**Hand-over after the visit to the school-supply distributor**

They sell measuring tools to schools, farms and home workshops, and want a light digital caliper of their own: outside and inside jaws, a display, mm and inch, and zero at any position. They expect to take 200,000 a year.

What they asked for:

- Range 0 to 150 mm, in steps of 0.1 mm. With a light touch it should agree with gauge blocks within 0.3 mm.
- It must measure round work up to 130 mm across, and bores from 6 mm.
- Pupils should also be able to read mm and inches by eye with the display off.
- Normal measuring force is 2 N, and that should spread the jaw tips by 0.2 mm at most. Pupils will press 5 N at the tips and shove the slide against its ends with 50 N; neither may do damage.
- One thumb moves it with less than 5 N, and it stays where it is left.
- Closed, it goes into their case pocket of 270 × 125 × 21 mm. It also hangs on 3 mm wire hooks.
- 75 g at most, with battery.
- The battery is a type sold in any supermarket and lasts a year. If it is a button or coin cell, children must not get at it: the access rules ask for a tool or two movements at once.
- Their data lead must fit. Its flat plug, 6 mm wide and 1.2 mm thick, slides over four contact pads in a row. The port is closed when not in use.
- Use is indoors and in sheds, in dry or damp air. It is never washed.

The shop price is to be about 12 euros, which leaves about 3 euros for parts and assembly.

The designer's answer:

## What the use asks of the jaws

Round work of 130 mm needs 65 mm of reach. I take 75 mm, so the tips lie 83 mm from the centreline of a 16 mm wide beam. That lever governs the design:

- 2 N at the tips bends the beam with 2 × 83 = 166 N mm.
- 5 N at the tip, with the thumb pushing about 18 mm below the centreline, tips the slider with 5 × 65 = 325 N mm.
- 50 N of thumb force goes into the end stops.

## Choosing a light, cheap and stiff beam

Tip spread is mostly beam bending: F·83²·L/(E·I). At 150 mm opening, with I ≈ 1,640 mm⁴ and E ≈ 11,000 MPa for glass-filled PET, the beam gives 0.11 mm. The two jaws add about 0.06 mm.

| Beam | Tip spread at 2 N | Verdict |
|---|---|---|
| Ground stainless steel, 3.5 mm | very small | about 100 g for the bar alone, and grinding; over mass and price |
| ABS | about 0.8 mm | too soft |
| Carbon-filled nylon | about 0.2 mm | on the limit; the resin costs several times as much |
| PA6-GF30 | about 0.3 mm | cheap, but misses 0.2 mm and grows in damp air |
| **PET-GF30** | about 0.17 mm | chosen |

The 3 euro aim speaks for nylon, but damp nylon has only about 6,000 MPa: 0.17 × 11,000 / 6,000 = 0.31 mm. So beam and slider are PET-GF30, which hardly swells and keeps its stiffness in damp air. The caliper weighs about 67 g with it; resin price, drag and toughness are to be checked. The beam is 5.5 mm thick, with a 9 × 2 mm groove that cores its back. The outside jaws are about 6.5 mm thick, cored 3.4 mm deep from behind. At 5 N the jaw root sees 5 × 72 / 150 ≈ 2.4 MPa, so strength is no concern.

## Running true on a moulded beam

Nylon would grow about 0.5% in room air, or 0.08 mm on 16 mm; for PET-GF30 I reckon with a tenth of that. The moulding scatter remains, and a close sliding fit would bind on it. So the slider touches the beam's lower edge on two pads at its ends, and a leaf spring in the upper rail takes up the play. The upper rail stands 0.3 mm off, or 0.2 mm at the beam's back edge, where draft closes the gap.

The spring presses with about 8 N, 40 mm ahead of the rear pad. It holds 320 N mm, so the slider stays seated up to almost 5 N at the tip. Beyond that the upper rail catches it. Drag is 2 × 0.25 × 8 = 4 N, which also holds a setting.

Four lips lap the beam's front rims, with 0.2 mm of play between lips and floor. The floor is relieved by 0.2 mm between its ends, so that a slightly bowed beam still runs.

A screw in the back of the beam's tail ends the stroke at 153 mm. At 50 N its shank bears on the beam with 50 / (1.7 × 4) ≈ 7 MPa on average. The push on its head tips it too, so the hole's edge sees several times that, against a strength of about 150 MPa.

## Small bores

The inside jaws lie in two planes 0.45 mm apart, so they pass each other and their edges line up at zero. Each edge is 0.3 mm wide. The pair therefore measures a chord: √(6² − 1.05²) = 5.91 mm in a 6 mm bore. Wider edges would be tougher and read smaller.

## Sensing position

Optical and magnetic encoders draw far more current than a small cell gives for a year. I choose a capacitive sensor: copper shapes on an unwired strip in the beam, and electrodes on the back of the read head's board. The period is 5.08 mm with eight phases, so 0.1 mm is 7 degrees of phase.

The copper-to-copper gap is 0.35 mm, and the label with both rules lies in it. The label must therefore be thin and free of metal, and so must its ink. With ticks alone pupils would have to count the longer ones, so every 10 mm and every inch has a numeral, 2 mm high.

## Where the cell goes

| Choice | Result |
|---|---|
| 1.5 V LR44, about 150 mAh | 150 / 0.02 = 7,500 h, ten months; too short |
| CR2032 behind the display | cell, drawer and contacts need 6.8 mm over the board, and 3.5 mm is there; the caliper grows from 18.7 to 22 mm, over the 21 mm pocket |
| **CR2032 beside the display** | 220 / 0.02 = 11,000 h, fifteen months; thickness stays 18.7 mm |

The 20 µA is an estimate. The cell lies in a drawer in the head's right end. Two spring arms catch behind the end wall and must be pinched together. A child can manage that single grip, so a captive screw must hold the drawer too; its place, and what keeps it captive, are to be worked out.

## Head, keys and port

The ABS housing has walls mostly 1.4 mm thick and a ribbed thumb rest. Three silicone keys stand on the board and travel 0.8 mm. The display's connector is squeezed from 5.5 to 4.9 mm, and a foam cushion supports the other side of the glass.

The data socket is 6.4 × 1.4 mm, for the 6 × 1.2 mm plug. A snap-in cover closes it.

## Materials and processes at 200,000 a year

| Piece | Material | Process | What it asks of the shape |
|---|---|---|---|
| Beam, slider | PET-GF30 | injection moulding | 0.5° draft, cored jaws; cores through the slider's floor form the lips |
| Housing, drawer, port cover | ABS | injection moulding | even walls; a side core for the drawer's tunnel |
| Keys | silicone | compression moulding on carbon pills | one shape for three colours |
| Leaf spring, contacts | stainless 301; contacts nickel-plated | progressive die | constant width, bend radii of at least four thicknesses |
| Strip, board | FR4 | etched and routed | 0.4 and 0.8 mm sheet |
| Label, window film, back label, cushion | PET, PC, PET, foam | steel-rule die | rounded corners |

Bought: display, elastomer connector, CR2032, carbon pills, thread-forming screws and the caliper chip, which is not drawn.

## Order of assembly

1. Bond strip and label into the beam.
2. Put the leaf spring in the slider, thread the beam through tail first, and drive the stop screw.
3. Lay the housing face down. Load keys, display, connector and cushion, then the board with its soldered contacts. Drive two board screws.
4. Set the head on the slider and drive four screws from behind.
5. Fit window film and port cover, then the drawer with its cell. The back label covers the heads of the housing screws.

## Check against the brief

| Target | Verdict |
|---|---|
| 150 mm range | met: 153 mm stroke |
| 0.1 mm steps, 0.3 mm accuracy | to be tested with light touch; at 2 N on the tips near full opening, flex alone uses over half of the 0.3 mm |
| 130 mm round work | met: 75 mm reach, 65 mm needed |
| 6 mm bore | met for the first 5 mm of depth, where it reads 0.09 mm small; further up the jaws are too wide to enter, and the distributor must say if that will do |
| Scales readable by eye | met: ticks for 0 to 150 mm and 0 to 6 inches, with numerals at every 10 mm and every inch |
| Tip spread 0.2 mm at 2 N | not shown: 0.11 + 0.06 = 0.17 mm at 150 mm opening leaves out the beam's bending inside the slider, and a modulus 15% lower uses up the rest; to be worked out in full and measured on moulded parts, with a wider beam if it fails |
| 5 N at tips, 50 N at stops | low stresses by calculation; stop screw to be tested |
| Thumb force under 5 N, stays where left | 4 N at a friction of 0.25, but at the limit near 0.3, above which the leaf spring must be weaker; the same drag holds a setting; to be tested |
| Case pocket | met: 241 × 112 × 18.7 mm in 270 × 125 × 21 mm |
| 3 mm hook | met: hole 4.2 × 11.6 mm |
| Dry or damp air | at least 0.2 mm is free for about 0.01 mm of swelling; growth along the beam also stretches the bonded scale strip, by an estimated 0.05% × 150 = 0.08 mm of the 0.3 mm allowed, where nylon's 0.75 mm would miss it; running and accuracy after a long damp spell are to be tested |
| 75 g | met: about 67 g |
| One year on a common cell | fifteen months by estimate; to be tested |
| Child access | **missed**: one pinch frees both arms, without a tool; the captive screw is to be worked out, then tested against the rule |
| Data lead | socket fits the plug; the four pads aren't drawn yet and must be placed to suit the lead, then contact is to be tested |
| 3 euros | not costed; parts and assembly must be priced before release; served by moulded jaws, glass-filled resin and snap-in covers |

Weak spots still open:

- The slider's play moves the sensor gap between 0.25 and 0.45 mm, and a bowed beam can widen it further. The signal weakens there; if the chip can't read it, the lips need less play.
- A hard twist lets the moving tip stray about 0.2 × 83 / 14.7 = 1.1 mm sideways by play alone, on a 1.4 mm wide tip. The beam's own twist adds to that and must be worked out at full opening; the tips may have to be wider.
- The jaws' parting lines cross the outside measuring faces, so the tools must stay free of flash.
- The head is not sealed; if damp upsets the reading, the board needs a coating.
- The "off" key only blanks the display.
- The board must be matched to the caliper chip that is bought, and the chip must offer mm, inch and zero at any position. The copper on board and strip isn't in the model yet.

## Still drawn with a pinch-open cell drawer

The model that follows doesn't have the drawer's screw. That holds up release.

design.py (build123d, millimetres) builds the pieces and their assembly, and ends with product, the parts list, where each made piece names the folder of its shop programs. Its other words: bodies: what moves as one, the first standing still; joins: how the copies of a body hold; joints: a tree, each at 0 in the pose drawn; after: joints that move first; holds_by: the pair that keeps a setting, or hand, or load; flexible: thin and springy; stops: copies that meet at the end of a range; order: each copy with the way it comes from, and how far; show: about six seconds of the product at work; stands: false if it is held, hung or bolted down; comes_out: pulls right out; bends: pressed aside as the other moves; limbs: a latch, tab or flap that bends as part of its piece; yearly: how many are made in a year; spec: the ratings, loads, sizes and flows of such a product.

FILE: design.py
"""Long-jaw plastic digital caliper, 150 mm.

Caliper frame: x along the beam from the jaw face, y across it, z out of the beam's face.
The slider and the read head are drawn closed, with the moving jaw's face at x = 0.
"""
from math import copysign, cos, radians, sin, tan

from build123d import *


DRAFT = 0.5
FIT, PLAY = 0.1, 0.25  # clearance a side: between mouldings at rest, and round what moves or is cut
OPENING, STROKE = 77.7, 153

# Beam
BEAM_L, BEAM_W = 227, 16
BEAM_T, GROOVE_W, GROOVE_DEPTH = 5.5, 9, 2  # thickness, and the groove that cores its back
EDGE = BEAM_W / 2
EYE_X, EYE_W, EYE_H = 219.7, 4.2, 11.6  # oval hanging hole
EYE_FLARE = 2  # it widens toward the back

# Jaws
JAW_W, JAW_T, REACH = 13.6, 6.5, 75
TIP_Y, KNEE_Y, HEEL = -EDGE - REACH, -44, (4.8, -80.3)
RELIEF, RELIEF_Y = 0.6, -23
BEVEL_Y, BEVEL_W, LAND = -66.5, 8, 1.4  # the tips are thinned to a land
CROWN_Y = 12
NIB_X, NIB_W, NIB_TIP, NIB_R, NIB_POINT = -6.8, 6.6, 28.5, 22, 1.4  # inside jaws
NIB_RELIEF, NIB_RELIEF_Y, NIB_BEVEL_Y, NIB_LAND = 0.4, 18.5, 13.5, 0.3
NIB_GAP = 0.45  # the inside jaws' edges pass this far apart, so that a 5 mm bore reads 4.9
FIXED_PARTING, MOVING_PARTING = (NIB_GAP - JAW_T) / 2, (-NIB_GAP - JAW_T) / 2
WEB_Y = 4  # a web behind the beam stiffens the arm of the moving inside jaw
JAW_RIM, CORE_DEPTH, CORE_RIB, CORE_RIB_YS = 2.5, 3.4, 2, (-10, -27, -44)  # coring in the jaws' backs

# Scale
LABEL_X, LABEL_L, LABEL_W, LABEL_R = -0.8, 217.2, 12.6, 0.5
LABEL_SINK, LABEL_T, STRIP_T, GLUE_T = 0.05, 0.1, 0.4, 0.05  # from the beam's rims down to the floor of its recess
STRIP_Z = -LABEL_SINK - LABEL_T - STRIP_T
PERIOD, PHASES = 5.08, 8  # capacitive pattern
TRACK_Y, CROSSBAR_Y = 5.7, -1.6  # its copper ends here; the crossbars lie under the receiver
RANGE_MM, RANGE_INCH, INCH = 150, 6, 25.4
TICK_W, TICK_DEPTH = 0.3, LABEL_T / 4
SHORT, MID, LONG = 2.3, 3.2, 4.2
RULES = {  # the label's edge, step, number of steps, lengths of ten ticks, what ten steps count
    "millimetre": (1, 1, RANGE_MM, (LONG, *[SHORT] * 4, MID, *[SHORT] * 4), 10),
    "inch": (-1, INCH / 10, 10 * RANGE_INCH, (MID, *[SHORT] * 9), 1),
}
NUMERAL_W, NUMERAL_H, NUMERAL_PITCH, NUMERAL_GAP = 1.1, 2, 1.6, 0.3  # squared figures, and their distance from the ticks
STROKES = {  # a stroke's place in half widths and half heights, and the figures that have it
    (0, 1): "02356789", (0, 0): "2345689", (0, -1): "0235689",
    (-1, 0.5): "045689", (1, 0.5): "01234789", (-1, -0.5): "0268", (1, -0.5): "013456789",
}

# Slider
SLIDER_L, RAIL_Y = 58.7, 12.4
BACK_Z = -8
GUIDE_PLAY = 0.2  # in all, between lips and floor; the leaf spring holds the beam square on the guide pads
RAIL_PLAY = 0.3  # under the upper rail, where the leaf spring takes it up: mouldings scatter, and the board ties the rails
FLOOR_Z, LIP_Z, FLOOR_RELIEF = -BEAM_T - GUIDE_PLAY / 2, GUIDE_PLAY / 2, 0.2
LIP_L, LIP_Y0, LIP_Y1, LIP_TOP = 3, 6.7, 10.5, 1.5  # four lips reach over the beam's rims
LIP_XS = (RELIEF + LIP_L / 2, SLIDER_L - LIP_L / 2)
RAIL_Z = LIP_Z + FIT  # the board lies on the rails, clear of the beam
BAY_Y, BAYS = 10.8, ((8, 30), (31.5, 37), (42, 55))  # coring in the rails; the first upper bay holds the leaf spring

# Screws
SCREW_Y, SEAT_Z, PILOT = 10.2, BACK_Z + 1.5, 0.8  # pilots as a share of the screw's diameter
CASE_SCREW_D, CASE_SCREW_L, CASE_SCREW_XS = 1.7, 12, (6, 39.5)
BOARD_SCREW_D, BOARD_SCREW_L, BOARD_SCREW_X = 1.4, 5, 22.8
BOSS_D = 3.8  # the housing's bosses, for both sizes
STOP_SCREW_D, STOP_SCREW_L, SCREW_HEAD = 1.7, 4, 1.9  # heads as a multiple of the screw's diameter
STOP_X = SLIDER_L + STROKE + SCREW_HEAD * STOP_SCREW_D / 2
CASE_SCREWS = [(x, y) for x in CASE_SCREW_XS for y in (-SCREW_Y, SCREW_Y)]
BOARD_SCREWS = [(BOARD_SCREW_X, y) for y in (-SCREW_Y, SCREW_Y)]
SCREW_SETS = ((CASE_SCREWS, CASE_SCREW_D), (BOARD_SCREWS, BOARD_SCREW_D))

# Housing
HEAD_X0, HEAD_X1, HEAD_Y, HEAD_R = 1, 60.5, 14, 3  # the left end is the rule's index
FACE_Z, WALL, FACE_R = 9.2, 1.4, 0.8  # depth and wall
CEILING_Z = FACE_Z - WALL
ROOM_X0, ROOM_X1, ROOM_Y = HEAD_X0 + WALL, HEAD_X1 - WALL, HEAD_Y - WALL
BROW_Y, DIP = 15, (18.5, 21, 40.5, 43)  # the top edge is raised at both ends
CHAMFER_Y = 12.7  # the top edge's bevel begins here
THUMB, THUMB_R = [(36.2, -HEAD_Y), (38.2, -15.6), (48, -18.4), (HEAD_X1, -20.2)], 5.5
THUMB_RIBS, THUMB_GROOVE_R, THUMB_GROOVE_DEPTH = 11, 0.7, 0.25
THUMB_CORE = [(43, -HEAD_Y), (43, -15.5), (50, -17.2), (56, -17.8), (58.9, -15.6), (58.9, -HEAD_Y)]
WINDOW_X, WINDOW_Y, WINDOW_L, WINDOW_H = 20.9, 1, 30.6, 11.5
FILM_T, FILM_LAP = 0.25, 1.4
RIB_T, RIB_Z = 1.1, 2.6  # ribs, and the rim of the display pocket

# Keys
KEY_L, KEY_W, KEY_R, KEY_PROUD = 5.4, 2.3, 0.7, 1.3
KEYS = {"Unit key": (15.6, 11), "Power key": (15.6, -11), "Zero key": (30, -11)}
KEY_BODY_L, KEY_BODY_W, KEY_SPAN, KEY_FOOT, KEY_TRAVEL = 6.8, 2.6, 10.6, 1.7, 0.8
PILL_D, PILL_T = 2, 0.5

# Circuit board and display
BOARD_T = 0.8
BOARD_X0, BOARD_X1, BOARD_Y = RELIEF + LIP_L + PLAY, SLIDER_L - LIP_L - PLAY, ROOM_Y - 0.2
BOARD_TOP = RAIL_Z + BOARD_T
BOARD_HOLES = [(x, y, d + 0.4) for screws, d in SCREW_SETS for x, y in screws]
LCD_L, LCD_Y0, LCD_Y1, GLASS_T, LEDGE = 34, -7.7, 7.9, 1.4, 1.7
LCD_Z = CEILING_Z - 0.5
ZEBRA_L, ZEBRA_W, ZEBRA_H = 33.6, 1.5, 5.5
ZEBRA_Y = LCD_Y0 + LEDGE / 2
CUSHION_L, CUSHION_W, CUSHION_T, CUSHION_Y = 18, 5, 5, 4.5

# Cell and its drawer
CELL_D, CELL_H, CAP_D, CAP_H = 20, 3.2, 17.7, 0.3  # IEC CR2032
CELL_X, CELL_Z = 49, CEILING_Z - CELL_H
TRAY_R, TRAY_Y, TRAY_T = 11.2, 7.5, 1  # half widths round the cell and at the front, and the floor
TRAY_Z = CELL_Z - FIT - TRAY_T
NOSE_X, NOSE_Y = 47, 5.7  # the slot that passes both contacts
ARM_T, ARM_STEP, BARB, BARB_L = 1.1, 1, 1, 2.4  # each arm's tip steps in, to leave room for a nail
SHELF_X0, SHELF_X1, SHELF_Y, SHELF_T = 43.5, 56.3, 7.5, 1  # the drawer runs on two shelves
SHELF_Z = TRAY_Z - FIT - SHELF_T

# Data port and its cover
PORT_X, PORT_W, PORT_SEAM, PORT_RIBS, PORT_RIB_PITCH, PORT_RIB_H = 50, 10, 0.4, 6, 1.2, 0.35
PORT_Y, NAIL_L, NAIL_W = ROOM_Y - FIT, 2.5, 1.3  # the cover's inner face, and the nail notch at its back
SOCKET_Y, SOCKET_W = 7.6, 6.4  # a socket guides the plug over the pads
PRONG_Z, PRONG_L, PRONG_T, BEAD, BEAD_BACK = BOARD_TOP + FIT, 7, 1.1, 0.55, 45  # the cover's two prongs

# Leaf spring and cell contacts, drawn fitted; unloaded, each leg stands out FREE degrees further
LEAF_T, LEAF_W, LEAF_R, LEAF_ANGLE, LEAF_FOOT, LEAF_CROWN = 0.25, 4.4, 1.5, 17, 1.2, 1.5
LEAF_FREE = 7  # 8.3 N, 40 ahead of the rear pad: the slider stays seated under 5 N at the jaw's tip
CONTACT_T, CONTACT_W, CONTACT_R, CONTACT_TIP, SLOT_W = 0.12, 3, 0.5, 0.6, 3.8
MINUS_X, MINUS_Y, MINUS_FOOT, MINUS_ANGLE, MINUS_FREE = 54.7, -3.8, 6.5, 40, 8  # 1.4 N on the cell's cap
PLUS_FOOT, PLUS_RAMP, PLUS_LEG, PLUS_FREE = 6, 2.7, 2.3, 12  # 1 N on the cell's can, with the drawer back on its barbs

# Die-cut pieces
BACK_LABEL_L, BACK_LABEL_W, BACK_LABEL_T, DIE_R = 56, 24, 0.15, 1


def ramp(rise, angle, thickness, radius):
    """Length of the slanted flat that lifts a strip by rise between two opposite bends."""
    return (rise - (2 * radius + thickness) * (1 - cos(radians(angle)))) / sin(radians(angle))


LEAF_LEG = ramp(BAY_Y - EDGE - LEAF_T, LEAF_ANGLE, LEAF_T, LEAF_R)
LEAF = dict(t=LEAF_T, width=LEAF_W, r=LEAF_R, flats=(LEAF_FOOT, LEAF_LEG, LEAF_CROWN, LEAF_LEG, LEAF_FOOT),
            bends=(LEAF_ANGLE, -LEAF_ANGLE, -LEAF_ANGLE, LEAF_ANGLE))
CONTACT = dict(t=CONTACT_T, width=CONTACT_W, r=CONTACT_R)
MINUS_LEG = ramp(CELL_Z - BOARD_TOP - CONTACT_T, MINUS_ANGLE, CONTACT_T, CONTACT_R)
MINUS = dict(CONTACT, flats=(MINUS_FOOT, MINUS_LEG, CONTACT_TIP), bends=(MINUS_ANGLE, -MINUS_ANGLE - 15))
PLUS = dict(CONTACT, flats=(PLUS_FOOT, PLUS_RAMP, PLUS_LEG, CONTACT_TIP), bends=(45, 60, -35))


def level(z):
    return Plane.XY.offset(z)


def span(x0, x1, y0, y1, mode=Mode.ADD):
    """A rectangle between its sides, in the open sketch."""
    with Locations(((x0 + x1) / 2, (y0 + y1) / 2)):
        Rectangle(abs(x1 - x0), abs(y1 - y0), mode=mode)


def drafted(amount, mode=Mode.ADD, axis=Axis.Z, angle=DRAFT):
    """Extrudes the last sketch so that it narrows by the draft."""
    for solid in extrude(amount=amount, mode=Mode.PRIVATE).solids():
        faces = solid.faces().sort_by(axis, reverse=amount < 0)
        add(solid.draft(faces[1:-1], -Plane(faces[0]), angle), mode=mode)


def lobes(screws, width, reach):
    """Round-ended shapes about the screws, drawn out toward the nearer side, in the open sketch."""
    with Locations([(x, y + copysign(reach / 2, y)) for x, y in screws]):
        SlotCenterToCenter(reach, width, rotation=90)


def corner(sketch, *points):
    """The sketch's vertices nearest to the points."""
    return [sketch.vertices().sort_by_distance(point)[0] for point in points]


def outside_jaw(side):
    """Outline of a long jaw: side -1 is the fixed one, +1 the moving one."""
    with BuildSketch() as jaw:
        with BuildLine():
            Polyline([(side * x, y) for x, y in ((RELIEF, -EDGE), (RELIEF, RELIEF_Y), (0, RELIEF_Y - RELIEF), (0, TIP_Y),
                                                 HEEL, (JAW_W, KNEE_Y), (JAW_W, -EDGE))], close=True)
        make_face()
        fillet(corner(jaw, (side * HEEL[0], HEEL[1])), 3)
    return jaw.sketch


def inside_jaw(side):
    """Outline of a short jaw: its back curves away to side +1 on the beam, -1 on the slider."""
    def at(u, y):
        return NIB_X + side * u, y

    with BuildSketch() as jaw:
        with BuildLine():
            edge = Polyline(at(NIB_W, NIB_BEVEL_Y), at(NIB_W, EDGE + PLAY), at(NIB_RELIEF, EDGE + PLAY),
                            at(NIB_RELIEF, NIB_RELIEF_Y - RELIEF), at(0, NIB_RELIEF_Y), at(0, NIB_TIP), at(NIB_POINT, NIB_TIP - RELIEF))
            RadiusArc(edge @ 1, edge @ 0, side * NIB_R)
        make_face()
    return jaw.sketch


def jaw_cores(side, top):
    # Ribbed pockets in the back of a long jaw, from y = top down
    with BuildSketch() as cores:
        with BuildLine():
            Polyline([(side * x, y) for x, y in ((JAW_RIM, top), (JAW_RIM, BEVEL_Y + JAW_RIM), (JAW_W / 2 - 0.3, BEVEL_Y + JAW_RIM),
                                                 (JAW_W - JAW_RIM, KNEE_Y), (JAW_W - JAW_RIM, top))], close=True)
        make_face()
        with Locations([(0, y) for y in CORE_RIB_YS]):
            Rectangle(2 * JAW_W, CORE_RIB, mode=Mode.SUBTRACT)
        fillet(cores.vertices(), 1)
    return cores.sketch


def bevel(x, width, y0, y1, z_face, z_land):
    """Wedge that thins a jaw between y0 and y1, from z_land at its edge x to z_face a width away."""
    fall = z_land - z_face
    with BuildPart() as wedge:
        with BuildSketch(Plane.XZ.offset(-y0)):
            with BuildLine():
                Polyline((x - width / 10, z_land + fall / 10), (x + 2 * width, z_face - fall), (x - width / 10, z_face - fall), close=True)
            make_face()
        extrude(amount=y0 - y1)
    return wedge.part


def tip_bevels(side, front):
    return [bevel(0, side * BEVEL_W, BEVEL_Y, TIP_Y - 1, face, (land - JAW_T) / 2) for face, land in ((front, LAND), (-JAW_T, -LAND))]


def make_beam():
    with BuildPart() as beam:
        # Fixed jaws, drafted both ways from the parting; the back half steps down for the slider's inside jaw and its web
        with BuildSketch(level(FIXED_PARTING)) as head:
            add(outside_jaw(-1))
            span(-JAW_W, NIB_X + NIB_W, 0, CROWN_Y)
            span(-JAW_W, -RELIEF, -EDGE, 0)
            span(NIB_X, RELIEF, WEB_Y, EDGE)
            add(inside_jaw(1))
            fillet(corner(head, (-JAW_W, CROWN_Y)), 2)
            fillet(corner(head, (NIB_X + NIB_W, EDGE)), 0.7)
        drafted(-FIXED_PARTING)
        with BuildSketch(level(FIXED_PARTING)):
            add(head.sketch)
            span(-2 * JAW_W, JAW_W, EDGE - FIT, 2 * NIB_TIP, Mode.SUBTRACT)
        drafted(-JAW_T - FIXED_PARTING)
        with BuildSketch(level(-JAW_T)):
            span(-2 * JAW_W, JAW_W, WEB_Y - 2 * PLAY, CROWN_Y)
        drafted(JAW_T - BEAM_T, Mode.SUBTRACT)
        add(tip_bevels(-1, 0), mode=Mode.SUBTRACT)
        add(bevel(NIB_X, NIB_W - 1, NIB_BEVEL_Y, NIB_TIP + 1, 0, FIXED_PARTING + NIB_LAND), mode=Mode.SUBTRACT)
        # Bar, drafted like the slider's guide pads
        with BuildSketch() as bar:
            span(-JAW_RIM, BEAM_L, -EDGE, EDGE)
            span(-JAW_RIM, -RELIEF - FIT, -EDGE - JAW_RIM, 0)
            fillet([*bar.vertices().group_by(Axis.X)[-1], *corner(bar, (-RELIEF, -EDGE))], 1.2)
        drafted(-BEAM_T, angle=-DRAFT)
        with BuildSketch(level(-BEAM_T)):
            span(JAW_RIM, STOP_X - 2 * STOP_SCREW_D, -GROOVE_W / 2, GROOVE_W / 2)
        drafted(GROOVE_DEPTH, Mode.SUBTRACT, angle=10)
        with BuildSketch(level(-JAW_T)):
            add(jaw_cores(-1, EDGE - JAW_RIM))
        drafted(CORE_DEPTH, Mode.SUBTRACT)
        # Recess for the scale strip and its label
        with BuildSketch():
            span(LABEL_X - PLAY, LABEL_X + LABEL_L + PLAY, -LABEL_W / 2 - PLAY, LABEL_W / 2 + PLAY)
        drafted(STRIP_Z - GLUE_T, Mode.SUBTRACT)
        # Hanging hole
        for z, wider, higher in ((0, 0, 0), (-BEAM_T, EYE_FLARE, FIT)):
            with BuildSketch(level(z)), Locations((EYE_X, 0)):
                Ellipse(EYE_W / 2 + wider, EYE_H / 2 + higher)
        loft(mode=Mode.SUBTRACT)
        # Pilot for the stop screw
        with Locations((STOP_X, 0)):
            Hole(PILOT * STOP_SCREW_D / 2)
    return beam.part


def make_scale_strip():
    with BuildPart() as strip:
        with BuildSketch():
            span(LABEL_X, LABEL_X + LABEL_L, -LABEL_W / 2, LABEL_W / 2)
        extrude(amount=STRIP_T)
    return strip.part


def make_scale_label():
    with BuildPart() as label:
        with BuildSketch() as blank:
            span(LABEL_X, LABEL_X + LABEL_L, -LABEL_W / 2, LABEL_W / 2)
            fillet(blank.vertices(), LABEL_R)
        extrude(amount=LABEL_T)
        with BuildSketch(level(LABEL_T)):
            for side, step, steps, ticks, ten in RULES.values():
                for length in set(ticks):
                    with Locations([(HEAD_X0 + i * step, side * (LABEL_W - length) / 2) for i in range(steps + 1) if ticks[i % 10] == length]):
                        Rectangle(TICK_W, length)
                figures = [(figure, HEAD_X0 + i * step + (j - (len(str(i // 10 * ten)) - 1) / 2) * NUMERAL_PITCH)
                           for i in range(0, steps + 1, 10) for j, figure in enumerate(str(i // 10 * ten))]
                y = side * (LABEL_W / 2 - ticks[0] - NUMERAL_GAP - NUMERAL_H / 2)
                for (u, v), drawn in STROKES.items():
                    with Locations([(x + u * (NUMERAL_W - TICK_W) / 2, y + v * (NUMERAL_H - TICK_W) / 2) for figure, x in figures if figure in drawn]):
                        Rectangle(*((TICK_W, (NUMERAL_H + TICK_W) / 2) if u else (NUMERAL_W, TICK_W)))
        extrude(amount=-TICK_DEPTH, mode=Mode.SUBTRACT)
    return label.part


def lips(mode=Mode.ADD, more=0):
    """The four lips seen from the front, in the open sketch."""
    with Locations([(x, side * (LIP_Y0 + LIP_Y1) / 2) for x in LIP_XS for side in (-1, 1)]):
        Rectangle(LIP_L + 2 * more, LIP_Y1 - LIP_Y0 + 2 * more, mode=mode)


def lip_cores():
    # Cores from the back form the lips' undersides and the lower rail's two guide pads, which touch the beam
    with BuildPart() as cores:
        with BuildSketch(level(LIP_Z)):
            lips(more=FIT)
            span(0, SLIDER_L + 1, -EDGE, EDGE + RAIL_PLAY + FIT, Mode.INTERSECT)
        drafted(BACK_Z - LIP_Z, angle=-DRAFT)
    return cores.part


def slider_channel():
    # Walls and floor stand clear between the lips, so that a slightly bowed beam still runs
    with BuildPart() as channel:
        with BuildSketch(level(RAIL_Z)):
            span(NIB_X - NIB_W - 1, SLIDER_L + 1, -EDGE - PLAY, EDGE + RAIL_PLAY)
            for x0, x1 in BAYS:
                span(x0, x1, -BAY_Y, BAY_Y)
            lips(Mode.SUBTRACT)
        drafted(FLOOR_Z - RAIL_Z)
        with BuildSketch(level(FLOOR_Z)):
            for x0, x1 in ((NIB_X - NIB_W - 0.5, 0), (RELIEF + LIP_L + FIT, SLIDER_L - LIP_L - FIT)):
                span(x0, x1, -EDGE - FIT, EDGE + FIT)
        drafted(-FLOOR_RELIEF)
    return channel.part


def make_slider():
    with BuildPart() as slider:
        # Body, long jaw and lips; the inside jaw and its arm lie in the back half only
        with BuildSketch(level(MOVING_PARTING)) as body:
            add(outside_jaw(1))
            span(RELIEF, SLIDER_L, -RAIL_Y, RAIL_Y)
        drafted(RAIL_Z - MOVING_PARTING)
        with BuildSketch(level(MOVING_PARTING)):
            lips()
        drafted(LIP_TOP - MOVING_PARTING)
        with BuildSketch(level(MOVING_PARTING)) as back:
            add(body.sketch)
            add(inside_jaw(-1))
            span(NIB_X - 1, RELIEF, EDGE, RAIL_Y)
            span(NIB_X - NIB_W, RELIEF, WEB_Y, EDGE + PLAY)
            fillet(corner(back, (NIB_X, RAIL_Y), (NIB_X - NIB_W, WEB_Y)), 0.8)
        drafted(-JAW_T - MOVING_PARTING)
        with BuildSketch(level(MOVING_PARTING)):  # the channel's floor lies behind the jaws
            add(back.sketch)
            span(-2 * JAW_W, 2 * SLIDER_L, -RAIL_Y, RAIL_Y, Mode.INTERSECT)
        drafted(BACK_Z - MOVING_PARTING)
        add(tip_bevels(1, RAIL_Z), mode=Mode.SUBTRACT)
        add(bevel(NIB_X, 1 - NIB_W, NIB_BEVEL_Y, NIB_TIP + 1, -JAW_T, MOVING_PARTING - NIB_LAND), mode=Mode.SUBTRACT)
        with BuildSketch(level(-JAW_T)):
            add(jaw_cores(1, -RAIL_Y - 1))
        drafted(CORE_DEPTH, Mode.SUBTRACT)
        add(slider_channel(), mode=Mode.SUBTRACT)
        add(lip_cores(), mode=Mode.SUBTRACT)
        # Room for the heads of the board screws
        with BuildSketch(level(RAIL_Z)), Locations([(x, copysign(RAIL_Y, y)) for x, y in BOARD_SCREWS]):
            Rectangle(2 * BOARD_SCREW_D + 0.4, 2 * (RAIL_Y - SCREW_Y))
        drafted(-BOARD_SCREW_D, Mode.SUBTRACT)
        # Holes and head seats of the housing screws
        with BuildSketch(level(RAIL_Z)), Locations(CASE_SCREWS):
            Circle(CASE_SCREW_D / 2 + PLAY)
        drafted(SEAT_Z - RAIL_Z, Mode.SUBTRACT)
        with BuildSketch(level(BACK_Z)):
            lobes(CASE_SCREWS, 2 * CASE_SCREW_D + 0.4, RAIL_Y - SCREW_Y)
        drafted(SEAT_Z - BACK_Z, Mode.SUBTRACT)
    return slider.part

def housing_outline():
    with BuildSketch() as outline:
        with BuildLine():
            Polyline(THUMB[-1], (HEAD_X1, BROW_Y), (DIP[3], BROW_Y), (DIP[2], HEAD_Y), (DIP[1], HEAD_Y), (DIP[0], BROW_Y),
                     (HEAD_X0, BROW_Y), (HEAD_X0, -HEAD_Y), THUMB[0], THUMB[1])
            ThreePointArc(THUMB[1:])
        make_face()
        fillet(corner(outline, (HEAD_X0, BROW_Y), (HEAD_X1, BROW_Y), THUMB[1]), HEAD_R)
        fillet(corner(outline, THUMB[-1]), THUMB_R)
        fillet(corner(outline, (HEAD_X0, -HEAD_Y)), 1.5)
    return outline.sketch


def brow_bevel(proud=0):
    """What the bevel along the top edge takes off."""
    with BuildPart() as waste:
        with BuildSketch(Plane.YZ), Locations((CHAMFER_Y + proud, FACE_Z)):
            Rectangle(HEAD_Y, HEAD_Y, rotation=-45, align=(Align.CENTER, Align.MIN))
        extrude(amount=HEAD_X1)
    return waste.part


def drawer_tunnel(past=1):
    # A side core forms the drawer's way through the end wall and over the shelves
    start = SHELF_X0 - 1
    with BuildPart() as tunnel:
        with BuildSketch(Plane.YZ.offset(start)):
            span(-TRAY_R - FIT, TRAY_R + FIT, TRAY_Z - FIT, CEILING_Z)
        drafted(HEAD_X1 + past - start, axis=Axis.X, angle=-DRAFT)
    return tunnel.part

def housing_notches():
    """Openings in the skirt for the slider's jaws, its front lips and the beam."""
    with BuildPart() as notches:
        with BuildSketch(level(BACK_Z)):
            span(0, ROOM_X0 + 1, -HEAD_Y - 1, ROOM_Y)
            span(0, JAW_W + 2 * PLAY, -HEAD_Y - 1, -ROOM_Y + 1)
            span(ROOM_X1 - 1, HEAD_X1 + 1, -EDGE - 0.6, EDGE + 0.6)
        drafted(RAIL_Z + PLAY - BACK_Z)
        with BuildSketch(level(RAIL_Z)):
            lips(more=PLAY)
        drafted(LIP_TOP + PLAY - RAIL_Z)
    return notches.part


def port_notch():
    with BuildPart() as notch:
        with BuildSketch(level(BACK_Z)):
            span(PORT_X - PORT_W / 2 - PORT_SEAM, PORT_X + PORT_W / 2 + PORT_SEAM, PORT_Y, BROW_Y + 1)
        drafted(FACE_Z - BACK_Z, angle=-DRAFT)
    return notch.part


def make_housing():
    with BuildPart() as housing:
        with BuildSketch(level(BACK_Z)) as outline:
            add(housing_outline())
        drafted(FACE_Z - BACK_Z)
        fillet(housing.edges().group_by(Axis.Z)[-1], FACE_R)
        add(brow_bevel(), mode=Mode.SUBTRACT)
        # Grooves of the thumb rest
        rim = Wire(outline.sketch_local.edges().filter_by_position(Axis.Y, -2 * HEAD_Y, THUMB[1][1] - 0.5))
        with BuildSketch(level(BACK_Z)):
            for u in [(i + 0.5) / THUMB_RIBS for i in range(THUMB_RIBS)]:
                normal = rim.tangent_at(u).rotate(Axis.Z, 90)
                with Locations(rim.position_at(u) - normal * copysign(THUMB_GROOVE_R - THUMB_GROOVE_DEPTH, normal.Y)):
                    Circle(THUMB_GROOVE_R)
        drafted(FACE_Z - BACK_Z + 1, Mode.SUBTRACT, angle=-DRAFT)
        # The room inside, and the core of the thumb rest
        with BuildSketch(level(BACK_Z)) as room:
            with BuildLine():
                Polyline(THUMB_CORE, close=True)
            make_face()
            fillet(room.vertices(), 0.6)
            span(ROOM_X0, ROOM_X1, -ROOM_Y, ROOM_Y)
        drafted(CEILING_Z - BACK_Z, Mode.SUBTRACT)
        add(housing_notches(), mode=Mode.SUBTRACT)
        # Screw bosses, joined to the walls
        with BuildSketch(level(CEILING_Z)):
            lobes(CASE_SCREWS + BOARD_SCREWS, BOSS_D, WALL)
        drafted(BOARD_TOP - CEILING_Z)
        # Display pocket; its end rib stops the cell, and is slotted for the plus contact
        with BuildSketch(level(CEILING_Z)):
            span(ROOM_X0 - 0.5, WINDOW_X + LCD_L / 2 + FIT + RIB_T, LCD_Y0 - PLAY - RIB_T, LCD_Y1 + PLAY + RIB_T)
            span(WINDOW_X - LCD_L / 2 - FIT, WINDOW_X + LCD_L / 2 + FIT, LCD_Y0 - PLAY, LCD_Y1 + PLAY, Mode.SUBTRACT)
            span(WINDOW_X, CELL_X, -SLOT_W / 2, SLOT_W / 2, Mode.SUBTRACT)
        drafted(RIB_Z - CEILING_Z)
        with BuildSketch(level(CEILING_Z)):
            span(ROOM_X0 - 0.5, WINDOW_X + LCD_L / 2 + PLAY, LCD_Y0 - 0.5, LCD_Y1 + 0.5)
        extrude(amount=LCD_Z - CEILING_Z)
        # Ribs at both ends of each key keep its feet from spreading
        with BuildSketch(level(CEILING_Z)), Locations(list(KEYS.values())), GridLocations(KEY_SPAN + RIB_T, 0, 2, 1):
            Rectangle(RIB_T, KEY_BODY_W + 1.6)
        drafted(BOARD_TOP + FIT - CEILING_Z)
        # Shelves for the cell drawer; the upper one roofs the data socket, whose two cheeks flank the board's pads
        with BuildSketch(level(CEILING_Z)):
            for side in (-1, 1):
                span(SHELF_X0, SHELF_X1, side * SHELF_Y, side * (ROOM_Y + 0.5))
        drafted(SHELF_Z - CEILING_Z)
        with BuildSketch(level(SHELF_Z)):
            for side in (-1, 1):
                span(PORT_X + side * SOCKET_W / 2, PORT_X + side * (SOCKET_W / 2 + RIB_T), SOCKET_Y, ROOM_Y)
        drafted(PRONG_Z - SHELF_Z)
        add([port_notch(), drawer_tunnel()], mode=Mode.SUBTRACT)
        # Pilots for the thread-forming screws
        with BuildSketch(level(BOARD_TOP)):
            for screws, d in SCREW_SETS:
                with Locations(screws):
                    Circle(PILOT * d / 2)
        drafted(CEILING_Z - BOARD_TOP, Mode.SUBTRACT)
        # Window, its film's recess and the key holes
        with BuildSketch(level(FACE_Z)), Locations((WINDOW_X, WINDOW_Y)):
            RectangleRounded(WINDOW_L + 2 * (FILM_LAP + PLAY), WINDOW_H + 2 * (FILM_LAP + PLAY), DIE_R)
        drafted(-FILM_T, Mode.SUBTRACT)
        with BuildSketch(level(LCD_Z)):
            with Locations((WINDOW_X, WINDOW_Y)):
                RectangleRounded(WINDOW_L, WINDOW_H, 0.5)
            with Locations(list(KEYS.values())):
                RectangleRounded(KEY_L + 2 * PLAY, KEY_W + 2 * PLAY, KEY_R + PLAY)
        drafted(FACE_Z - LCD_Z, Mode.SUBTRACT, angle=-DRAFT)
    return housing.part


def make_cell_drawer():
    """Its barbs catch behind the housing's end wall. Two nails pinch the arms' tips, and the plus contact starts it out."""
    catch, front, inner = ROOM_X1 - PLAY, HEAD_X1 - PLAY, TRAY_R - ARM_T
    with BuildPart() as drawer:
        # Tray with a spring arm on each side
        with BuildSketch(level(TRAY_Z)) as half:
            with BuildLine():
                edge = Polyline((CELL_X - TRAY_R, 0), (front, 0), (front, TRAY_Y), (CELL_X, TRAY_Y), (CELL_X, inner),
                                (catch - 2 * ARM_STEP, inner), (catch - ARM_STEP, inner - ARM_STEP), (front, inner - ARM_STEP),
                                (front, TRAY_R - ARM_STEP), (catch, TRAY_R - ARM_STEP), (catch, TRAY_R + BARB),
                                (catch - 0.5, TRAY_R + BARB), (catch - BARB_L, TRAY_R), (CELL_X, TRAY_R))
                RadiusArc(edge @ 1, edge @ 0, -TRAY_R)
            make_face()
            span(0, NOSE_X, 0, NOSE_Y, Mode.SUBTRACT)
            fillet(corner(half, (CELL_X, TRAY_Y), (CELL_X, inner), (NOSE_X, NOSE_Y)), 0.6)
            mirror(about=Plane.XZ)
        drafted(CEILING_Z - FIT - TRAY_Z)
        # Pocket for the cell
        with BuildSketch(level(TRAY_Z + TRAY_T)):
            with Locations((CELL_X, 0)):
                Circle(CELL_D / 2 + FIT)
            span(CELL_X, SHELF_X1, -TRAY_Y - PLAY, TRAY_Y + PLAY)
        drafted(CELL_H, Mode.SUBTRACT, angle=-DRAFT)
    return drawer.part


def make_port_cover():
    with BuildPart() as cover:
        # The plate, flush with the housing's bevel, then its grip ribs, which run over the top and down the bevel
        for proud, width, count in ((0, PORT_W, 1), (PORT_RIB_H, PORT_RIB_PITCH / 2, PORT_RIBS)):
            for z in (FACE_Z - PLAY, BACK_Z + proud):
                with BuildSketch(level(PRONG_Z)), Locations((PORT_X, PORT_Y)), GridLocations(PORT_RIB_PITCH, 0, count, 1):
                    Rectangle(width, BROW_Y + proud - PORT_Y, align=(Align.CENTER, Align.MIN))
                drafted(z - PRONG_Z)
            add(brow_bevel(proud), mode=Mode.SUBTRACT)
        # Nail notch under its back end
        with BuildSketch(level(BACK_Z)):
            span(PORT_X - PORT_W, PORT_X + PORT_W, 0, PORT_Y + NAIL_W)
        drafted(NAIL_L, Mode.SUBTRACT)
        # Two prongs slide into the data socket, and their beads click behind its cheeks
        side, crest, tip = PORT_X + SOCKET_W / 2 - FIT, SOCKET_Y - BEAD / tan(radians(BEAD_BACK)), PORT_Y - PRONG_L
        with BuildSketch(level(PRONG_Z)):
            with BuildLine():
                Polyline((side, PORT_Y + FIT), (side, SOCKET_Y), (side + BEAD, crest), (side + BEAD, crest - PLAY), (side - PLAY, tip),
                         (side - PRONG_T, tip), (side - PRONG_T, PORT_Y + FIT), close=True)
            make_face()
            mirror(about=Plane.YZ.offset(PORT_X))
        drafted(SHELF_Z - FIT - PRONG_Z)
    return cover.part


def key_arch():
    # Side view of the hollow under a key, between its two feet
    foot, plunger = KEY_SPAN / 2 - KEY_FOOT, PILL_D / 2 + 0.5
    with BuildSketch() as arch:
        with BuildLine():
            Polyline((0, 0), (foot, 0), (foot - 0.05, 1), (plunger + 1, 2.6), (plunger + 0.3, 2.6),
                     (plunger, KEY_TRAVEL + 0.3), (0, KEY_TRAVEL + 0.3), close=True)
        make_face()
        mirror(about=Plane.YZ)
    return arch.sketch


def make_key():
    """Stands on the board at z = 0; slanted webs between body and feet are its spring, about 3 N in 55 Shore A."""
    shoulder = CEILING_Z - BOARD_TOP
    with BuildPart() as key:
        with BuildSketch(Plane.XZ):
            with BuildLine():
                Polyline((0, 0), (KEY_SPAN / 2, 0), (KEY_SPAN / 2, 1.8), (KEY_BODY_L / 2 + FIT, 4.6),
                         (KEY_BODY_L / 2, shoulder), (0, shoulder), close=True)
            make_face()
            mirror(about=Plane.YZ)
            add(key_arch(), mode=Mode.SUBTRACT)
        extrude(amount=KEY_BODY_W / 2, both=True)
        with BuildSketch(level(shoulder)):
            RectangleRounded(KEY_L, KEY_W, KEY_R)
        drafted(WALL + KEY_PROUD)
        fillet(key.edges().group_by(Axis.Z)[-1], 0.4)
        add(make_pill(), mode=Mode.SUBTRACT)
    return key.part


def make_pill():
    with BuildPart() as pill, Locations((0, 0, KEY_TRAVEL + PILL_T / 2)):
        Cylinder(PILL_D / 2, PILL_T)
    return pill.part


def make_board():
    with BuildPart() as board:
        with BuildSketch():
            span(BOARD_X0, BOARD_X1, -BOARD_Y, BOARD_Y)
            for x, y, d in BOARD_HOLES:
                with Locations((x, y)):
                    Circle(d / 2, mode=Mode.SUBTRACT)
        extrude(amount=BOARD_T)
    return board.part


def make_display():
    """Two glasses; the front one overhangs as the contact ledge. z = 0 is its face."""
    with BuildPart() as display:
        for z, y0 in ((0, LCD_Y0), (-GLASS_T, LCD_Y0 + LEDGE)):
            with BuildSketch(level(z)):
                span(-LCD_L / 2, LCD_L / 2, y0, LCD_Y1)
            extrude(amount=-GLASS_T)
    return display.part


def pad(length, width, thickness, radius=0):
    with BuildPart() as flat:
        with BuildSketch():
            RectangleRounded(length, width, radius) if radius else Rectangle(length, width)
        extrude(amount=thickness)
    return flat.part


def make_connector():  # drawn free; it is squeezed by 11%
    return pad(ZEBRA_L, ZEBRA_W, ZEBRA_H)


def make_cushion():  # drawn free; it is squeezed by 30%
    return pad(CUSHION_L, CUSHION_W, CUSHION_T, DIE_R)


def make_window():
    return pad(WINDOW_L + 2 * FILM_LAP, WINDOW_H + 2 * FILM_LAP, FILM_T, DIE_R)


def make_back_label():
    return pad(BACK_LABEL_L, BACK_LABEL_W, BACK_LABEL_T, DIE_R)


def bent_strip(t, width, r, flats, bends):
    """A strip that starts along +x on z = 0, with flats between bends of inner radius r; a positive bend folds up."""
    with BuildPart() as strip:
        with BuildSketch(Plane.XZ):
            with BuildLine():
                path = Line((0, t / 2), (flats[0], t / 2))
                for angle, flat in zip(bends, flats[1:]):
                    path = JernArc(path @ 1, path % 1, r + t / 2, angle)
                    path = Line(path @ 1, path @ 1 + (path % 1) * flat)
            trace(line_width=t)
        extrude(amount=width / 2, both=True)
    return strip.part


def make_leaf_spring():
    return bent_strip(**LEAF)


def make_minus_contact():
    return bent_strip(**MINUS)


def make_plus_contact():
    return bent_strip(**PLUS)


def make_cell():
    # CR2032: the minus cap at z = 0, the plus can above it
    with BuildPart() as cell:
        with BuildSketch():
            Circle(CAP_D / 2)
        extrude(amount=CAP_H)
        with BuildSketch(level(CAP_H)):
            Circle(CELL_D / 2)
        extrude(amount=CELL_H - CAP_H)
        fillet(cell.edges().group_by(Axis.Z)[-1], 0.3)
    return cell.part


def make_screw(d, length):
    # Pan-head thread-forming screw with a cross recess
    with BuildPart() as screw:
        with BuildSketch(Plane.XZ):
            with BuildLine():
                Polyline((0, -length), (0.1 * d, -length), (d / 2, 0.8 * d - length), (d / 2, 0), (SCREW_HEAD * d / 2, 0),
                         (SCREW_HEAD * d / 2, 0.45 * d), (0.65 * d, 0.82 * d), (0, 0.82 * d), close=True)
            make_face()
        revolve(axis=Axis.Z)
        with BuildSketch(level(0.82 * d)):
            Rectangle(d, d / 5)
            Rectangle(d / 5, d)
        extrude(amount=-d / 2, mode=Mode.SUBTRACT)
    return screw.part


PLUS_X = CELL_X - CELL_D / 2 + split(make_plus_contact(), level(CELL_Z - BOARD_TOP)).bounding_box().min.X  # its crest meets the can
LEAF_X = (sum(BAYS[0]) - make_leaf_spring().bounding_box().size.X) / 2
UPRIGHT = Pos(0, 0, -TIP_Y) * Rot(90, 0, 0)
SLID = UPRIGHT * Pos(OPENING, 0, 0)


def spot(x, y, z):
    """A point of the slider, in the product's frame."""
    return list((SLID * Pos(x, y, z)).position)


if __name__ == "__main__":
    key, pill = make_key(), make_pill()
    case_screw, board_screw = make_screw(CASE_SCREW_D, CASE_SCREW_L), make_screw(BOARD_SCREW_D, BOARD_SCREW_L)
    assembly = Compound(children=[
        UPRIGHT * make_beam(),  # Beam-1
        UPRIGHT * Pos(0, 0, STRIP_Z) * make_scale_strip(),  # Scale strip-1
        UPRIGHT * Pos(0, 0, STRIP_Z + STRIP_T) * make_scale_label(),  # Scale label-1
        UPRIGHT * Pos(STOP_X, 0, -BEAM_T) * Rot(180, 0, 0) * make_screw(STOP_SCREW_D, STOP_SCREW_L),  # Stop screw-1
        SLID * make_slider(),  # Slider-1
        SLID * Pos(LEAF_X, BAY_Y, FLOOR_Z + LEAF_W / 2) * Rot(90, 0, 0) * make_leaf_spring(),  # Leaf spring-1
        SLID * make_housing(),  # Housing-1
        SLID * Pos(WINDOW_X, WINDOW_Y, FACE_Z - FILM_T) * make_window(),  # Window film-1
        SLID * Pos(WINDOW_X, 0, LCD_Z) * make_display(),  # Display-1
        SLID * Pos(WINDOW_X, ZEBRA_Y, BOARD_TOP) * make_connector(),  # Elastomer connector-1
        SLID * Pos(WINDOW_X, CUSHION_Y, (BOARD_TOP + LCD_Z - 2 * GLASS_T - CUSHION_T) / 2) * make_cushion(),  # Cushion-1
        SLID * Pos(*KEYS["Unit key"], BOARD_TOP) * key,  # Unit key-1
        SLID * Pos(*KEYS["Power key"], BOARD_TOP) * key,  # Power key-1
        SLID * Pos(*KEYS["Zero key"], BOARD_TOP) * key,  # Zero key-1
        *[SLID * Pos(x, y, BOARD_TOP) * pill for x, y in KEYS.values()],  # Carbon pill
        SLID * Pos(0, 0, RAIL_Z) * make_board(),  # Circuit board-1
        SLID * Pos(MINUS_X, MINUS_Y, BOARD_TOP) * Rot(0, 0, 180) * make_minus_contact(),  # Minus contact-1
        SLID * Pos(PLUS_X, 0, BOARD_TOP) * Rot(0, 0, 180) * make_plus_contact(),  # Plus contact-1
        SLID * Pos(CELL_X, 0, CELL_Z) * make_cell(),  # Cell-1
        SLID * make_cell_drawer(),  # Cell drawer-1
        SLID * make_port_cover(),  # Port cover-1
        *[SLID * Pos(x, y, RAIL_Z) * Rot(180, 0, 0) * board_screw for x, y in BOARD_SCREWS],  # Board screw
        *[SLID * Pos(x, y, SEAT_Z) * Rot(180, 0, 0) * case_screw for x, y in CASE_SCREWS],  # Housing screw
        SLID * Pos(SLIDER_L / 2, 0, BACK_Z - BACK_LABEL_T) * make_back_label(),  # Back label-1
    ])

FRONT, BACK = [0, -1, 0], [0, 1, 0]
ARMS = {"upper arm": (TRAY_Y + PLAY, ROOM_Y), "lower arm": (-ROOM_Y, -TRAY_Y - PLAY)}
PINCH = 7  # degrees that free the drawer's barbs
KEY_COPIES = [f"{name}-1" for name in KEYS]
PILLS = [f"Carbon pill-{i + 1}" for i in range(len(KEYS))]
BOARD_SCREW_COPIES = [f"Board screw-{i + 1}" for i in range(len(BOARD_SCREWS))]
CASE_SCREW_COPIES = [f"Housing screw-{i + 1}" for i in range(len(CASE_SCREWS))]

product = {
    "name": "Long-jaw digital caliper, 150 mm",
    "yearly": 200000,
    "pieces": {
        "Beam": {"folder": "beam", "material": "PET-GF30", "finish": "black plastic"},
        "Scale strip": {"folder": "scale_strip", "material": "FR4", "finish": "green plastic"},
        # The label's "inside" is the black, metal-free ink of its ticks and numerals
        "Scale label": {"folder": "scale_label", "material": "PET", "finish": "#d6d4d0 plastic", "inside": "black plastic"},
        "Slider": {"folder": "slider", "material": "PET-GF30", "finish": "black plastic"},
        "Leaf spring": {"folder": "leaf_spring", "material": "stainless spring steel 301", "finish": "stainless steel", "flexible": True},
        "Housing": {"folder": "housing", "material": "ABS", "finish": "black plastic"},
        "Window film": {"folder": "window", "material": "PC", "finish": "clear"},
        "Display": {"bought": f"TN LCD glass {LCD_L} x {LCD_Y1 - LCD_Y0:.1f}, reflective, 4 commons", "material": "glass", "finish": "#8b978c plastic", "grams": 4},
        "Elastomer connector": {"bought": f"elastomer (zebra) connector {ZEBRA_L} x {ZEBRA_H} x {ZEBRA_W}", "material": "silicone", "finish": "grey rubber"},
        "Cushion": {"folder": "cushion", "material": "foam", "finish": "black foam"},
        "Unit key": {"folder": "key", "material": "silicone", "finish": "#2b9be0 plastic"},
        "Power key": {"folder": "key", "material": "silicone", "finish": "#e8192c plastic"},
        "Zero key": {"folder": "key", "material": "silicone", "finish": "#f3f0bc plastic"},
        "Carbon pill": {"bought": "conductive carbon pill 2 x 0.5", "material": "silicone", "finish": "black rubber"},
        "Circuit board": {"folder": "board", "material": "FR4", "finish": "green plastic"},
        "Minus contact": {"folder": "minus_contact", "material": "stainless spring steel 301", "finish": "nickel", "flexible": True},
        "Plus contact": {"folder": "plus_contact", "material": "stainless spring steel 301", "finish": "nickel", "flexible": True},
        "Cell": {"bought": "CR2032 coin cell 3 V", "material": "steel", "finish": "nickel", "grams": 3},
        "Cell drawer": {"folder": "cell_drawer", "material": "ABS", "finish": "black plastic"},
        "Port cover": {"folder": "port_cover", "material": "ABS", "finish": "black plastic"},
        "Board screw": {"bought": f"TAPPING {BOARD_SCREW_D}x{BOARD_SCREW_L}"},
        "Housing screw": {"bought": f"TAPPING {CASE_SCREW_D}x{CASE_SCREW_L}"},
        "Stop screw": {"bought": f"TAPPING {STOP_SCREW_D}x{STOP_SCREW_L}"},
        "Back label": {"folder": "back_label", "material": "PET", "finish": "black plastic"},
    },
    "bodies": {
        "beam": ["Beam-1", "Scale strip-1", "Scale label-1", "Stop screw-1"],
        "slider": ["Slider-1", "Leaf spring-1", "Housing-1", "Window film-1", "Display-1", "Elastomer connector-1", "Cushion-1",
                   "Circuit board-1", "Minus contact-1", "Plus contact-1", "Port cover-1", "Back label-1",
                   *BOARD_SCREW_COPIES, *CASE_SCREW_COPIES],
        "drawer": ["Cell drawer-1", "Cell-1"],
        **{name.lower(): [key, pill] for name, key, pill in zip(KEYS, KEY_COPIES, PILLS)},
    },

    "joins": [
        ["Scale strip-1", "Beam-1", "glue"], ["Scale label-1", "Scale strip-1", "glue"],
        ["Window film-1", "Housing-1", "glue"], ["Back label-1", "Slider-1", "glue"], ["Cushion-1", "Display-1", "glue"],
        ["Minus contact-1", "Circuit board-1", "solder"], ["Plus contact-1", "Circuit board-1", "solder"],
        ["Port cover-1", "Housing-1", "snap"],
        *[[key, pill, "overmould"] for key, pill in zip(KEY_COPIES, PILLS)],
    ],
    "joints": [
        {"name": "slide", "type": "slide", "on": "beam", "moves": "slider", "at": spot(SLIDER_L / 2, 0, -BEAM_T / 2), "axis": [1, 0, 0],
         "range": [-OPENING, STROKE - OPENING], "holds_by": ["Leaf spring-1", "Beam-1"]},
        {"name": "drawer", "type": "slide", "on": "slider", "moves": "drawer", "at": spot(CELL_X, 0, CELL_Z), "axis": [1, 0, 0],
         "range": [0, 2 * TRAY_R], "comes_out": True, "after": dict.fromkeys(ARMS, PINCH), "holds_by": ["upper arm", "Housing-1"]},
        *[{"name": name.lower(), "type": "slide", "on": "slider", "moves": name.lower(), "at": spot(x, y, FACE_Z), "axis": BACK,
           "range": [0, KEY_TRAVEL]} for name, (x, y) in KEYS.items()],
    ],

    "limbs": [{"name": name, "of": "Cell drawer-1", "box": [[CELL_X + 1, y0, 0], [HEAD_X1, y1, FACE_Z]], "range": [0, PINCH],
               "at": spot(CELL_X + 1, copysign(TRAY_R - ARM_T / 2, y0), CELL_Z), "axis": BACK if y0 > 0 else FRONT} for name, (y0, y1) in ARMS.items()],
    "stops": [
        {"joint": "slide", "at": -OPENING, "between": ["Slider-1", "Beam-1"]},
        {"joint": "slide", "at": STROKE - OPENING, "between": ["Slider-1", "Stop screw-1"]},
        *[{"joint": name.lower(), "at": 0, "between": [key, "Housing-1"]} for name, key in zip(KEYS, KEY_COPIES)],
        *[{"joint": name.lower(), "at": KEY_TRAVEL, "between": [pill, "Circuit board-1"]} for name, pill in zip(KEYS, PILLS)],
    ],
    "bends": [*[[key, "Circuit board-1"] for key in KEY_COPIES], ["Minus contact-1", "Cell-1"]],
    "order": [
        {"put": ["Slider-1"]},
        {"put": ["Leaf spring-1"], "from": FRONT, "travel": 15},
        {"group": "rule", "steps": [
            {"put": ["Beam-1"]},
            {"put": ["Scale strip-1"], "from": FRONT, "travel": 10},
            {"put": ["Scale label-1"], "from": FRONT, "travel": 10}]},
        {"put": ["@rule"], "from": [-1, 0, 0], "travel": BEAM_L - OPENING + 20},  # the tail's round corner lifts the leaf spring
        {"put": ["Stop screw-1"], "from": BACK, "travel": 10},
        {"group": "head", "steps": [
            {"put": ["Housing-1"]},
            *[step for key, pill in zip(KEY_COPIES, PILLS) for step in (
                {"group": key, "steps": [{"put": [pill]}, {"put": [key], "from": FRONT, "travel": 10}]},
                {"put": [f"@{key}"], "from": BACK, "travel": 25})],
            {"put": ["Display-1"], "from": BACK, "travel": 25},
            {"put": ["Elastomer connector-1", "Cushion-1"], "from": BACK, "travel": 25},
            {"group": "board", "steps": [
                {"put": ["Circuit board-1"]},
                {"put": ["Minus contact-1", "Plus contact-1"], "from": FRONT, "travel": 10}]},
            {"put": ["@board"], "from": BACK, "travel": 25},
            {"put": BOARD_SCREW_COPIES, "from": BACK, "travel": 15}]},
        {"put": ["@head"], "from": FRONT, "travel": 25},
        {"put": CASE_SCREW_COPIES, "from": BACK, "travel": 15},
        {"put": ["Window film-1"], "from": FRONT, "travel": 10},
        {"put": ["Port cover-1"], "from": [0, 0, 1], "travel": 10},
        {"group": "drawer", "steps": [{"put": ["Cell drawer-1"]}, {"put": ["Cell-1"], "from": FRONT, "travel": 10}]},
        {"put": ["@drawer"], "from": [1, 0, 0], "travel": 25},
        {"put": ["Back label-1"], "from": BACK, "travel": 10},
    ],
    "show": [
        {"move": {"power key": KEY_TRAVEL}, "seconds": 0.3}, {"move": {"power key": 0}, "seconds": 0.2},
        {"move": {"slide": -OPENING}, "seconds": 1.2},
        {"move": {"zero key": KEY_TRAVEL}, "seconds": 0.3}, {"move": {"zero key": 0}, "seconds": 0.2},
        {"move": {"slide": RANGE_MM - OPENING}, "seconds": 2.2},
        {"move": {"slide": 0}, "seconds": 1.2},
        {"move": {"unit key": KEY_TRAVEL}, "seconds": 0.3}, {"move": {"unit key": 0}, "seconds": 0.2},
    ],
    "stands": False,
    "spec": {
        "size": [240, None, 110], "grams": 67, "volts": 3,
        # The jaws press on the work with 2 N; the thumb gives that and the leaf spring's 4 N of drag
        "work": [{"drive": "slide", "by": "finger", "out": "slide", "travel": RANGE_MM, "newtons": 2}],
        "loads": [{"on": "Slider-1", "newtons": 5, "way": [1, 0, 0], "at": spot(0, BEVEL_Y, -JAW_T / 2)},
                  {"on": "Beam-1", "newtons": 5, "way": [-1, 0, 0], "at": spot(-OPENING, BEVEL_Y, -JAW_T / 2)},
                  {"joint": "slide", "newtons": 50}],  # a thumb's full force against the stops
    },
}
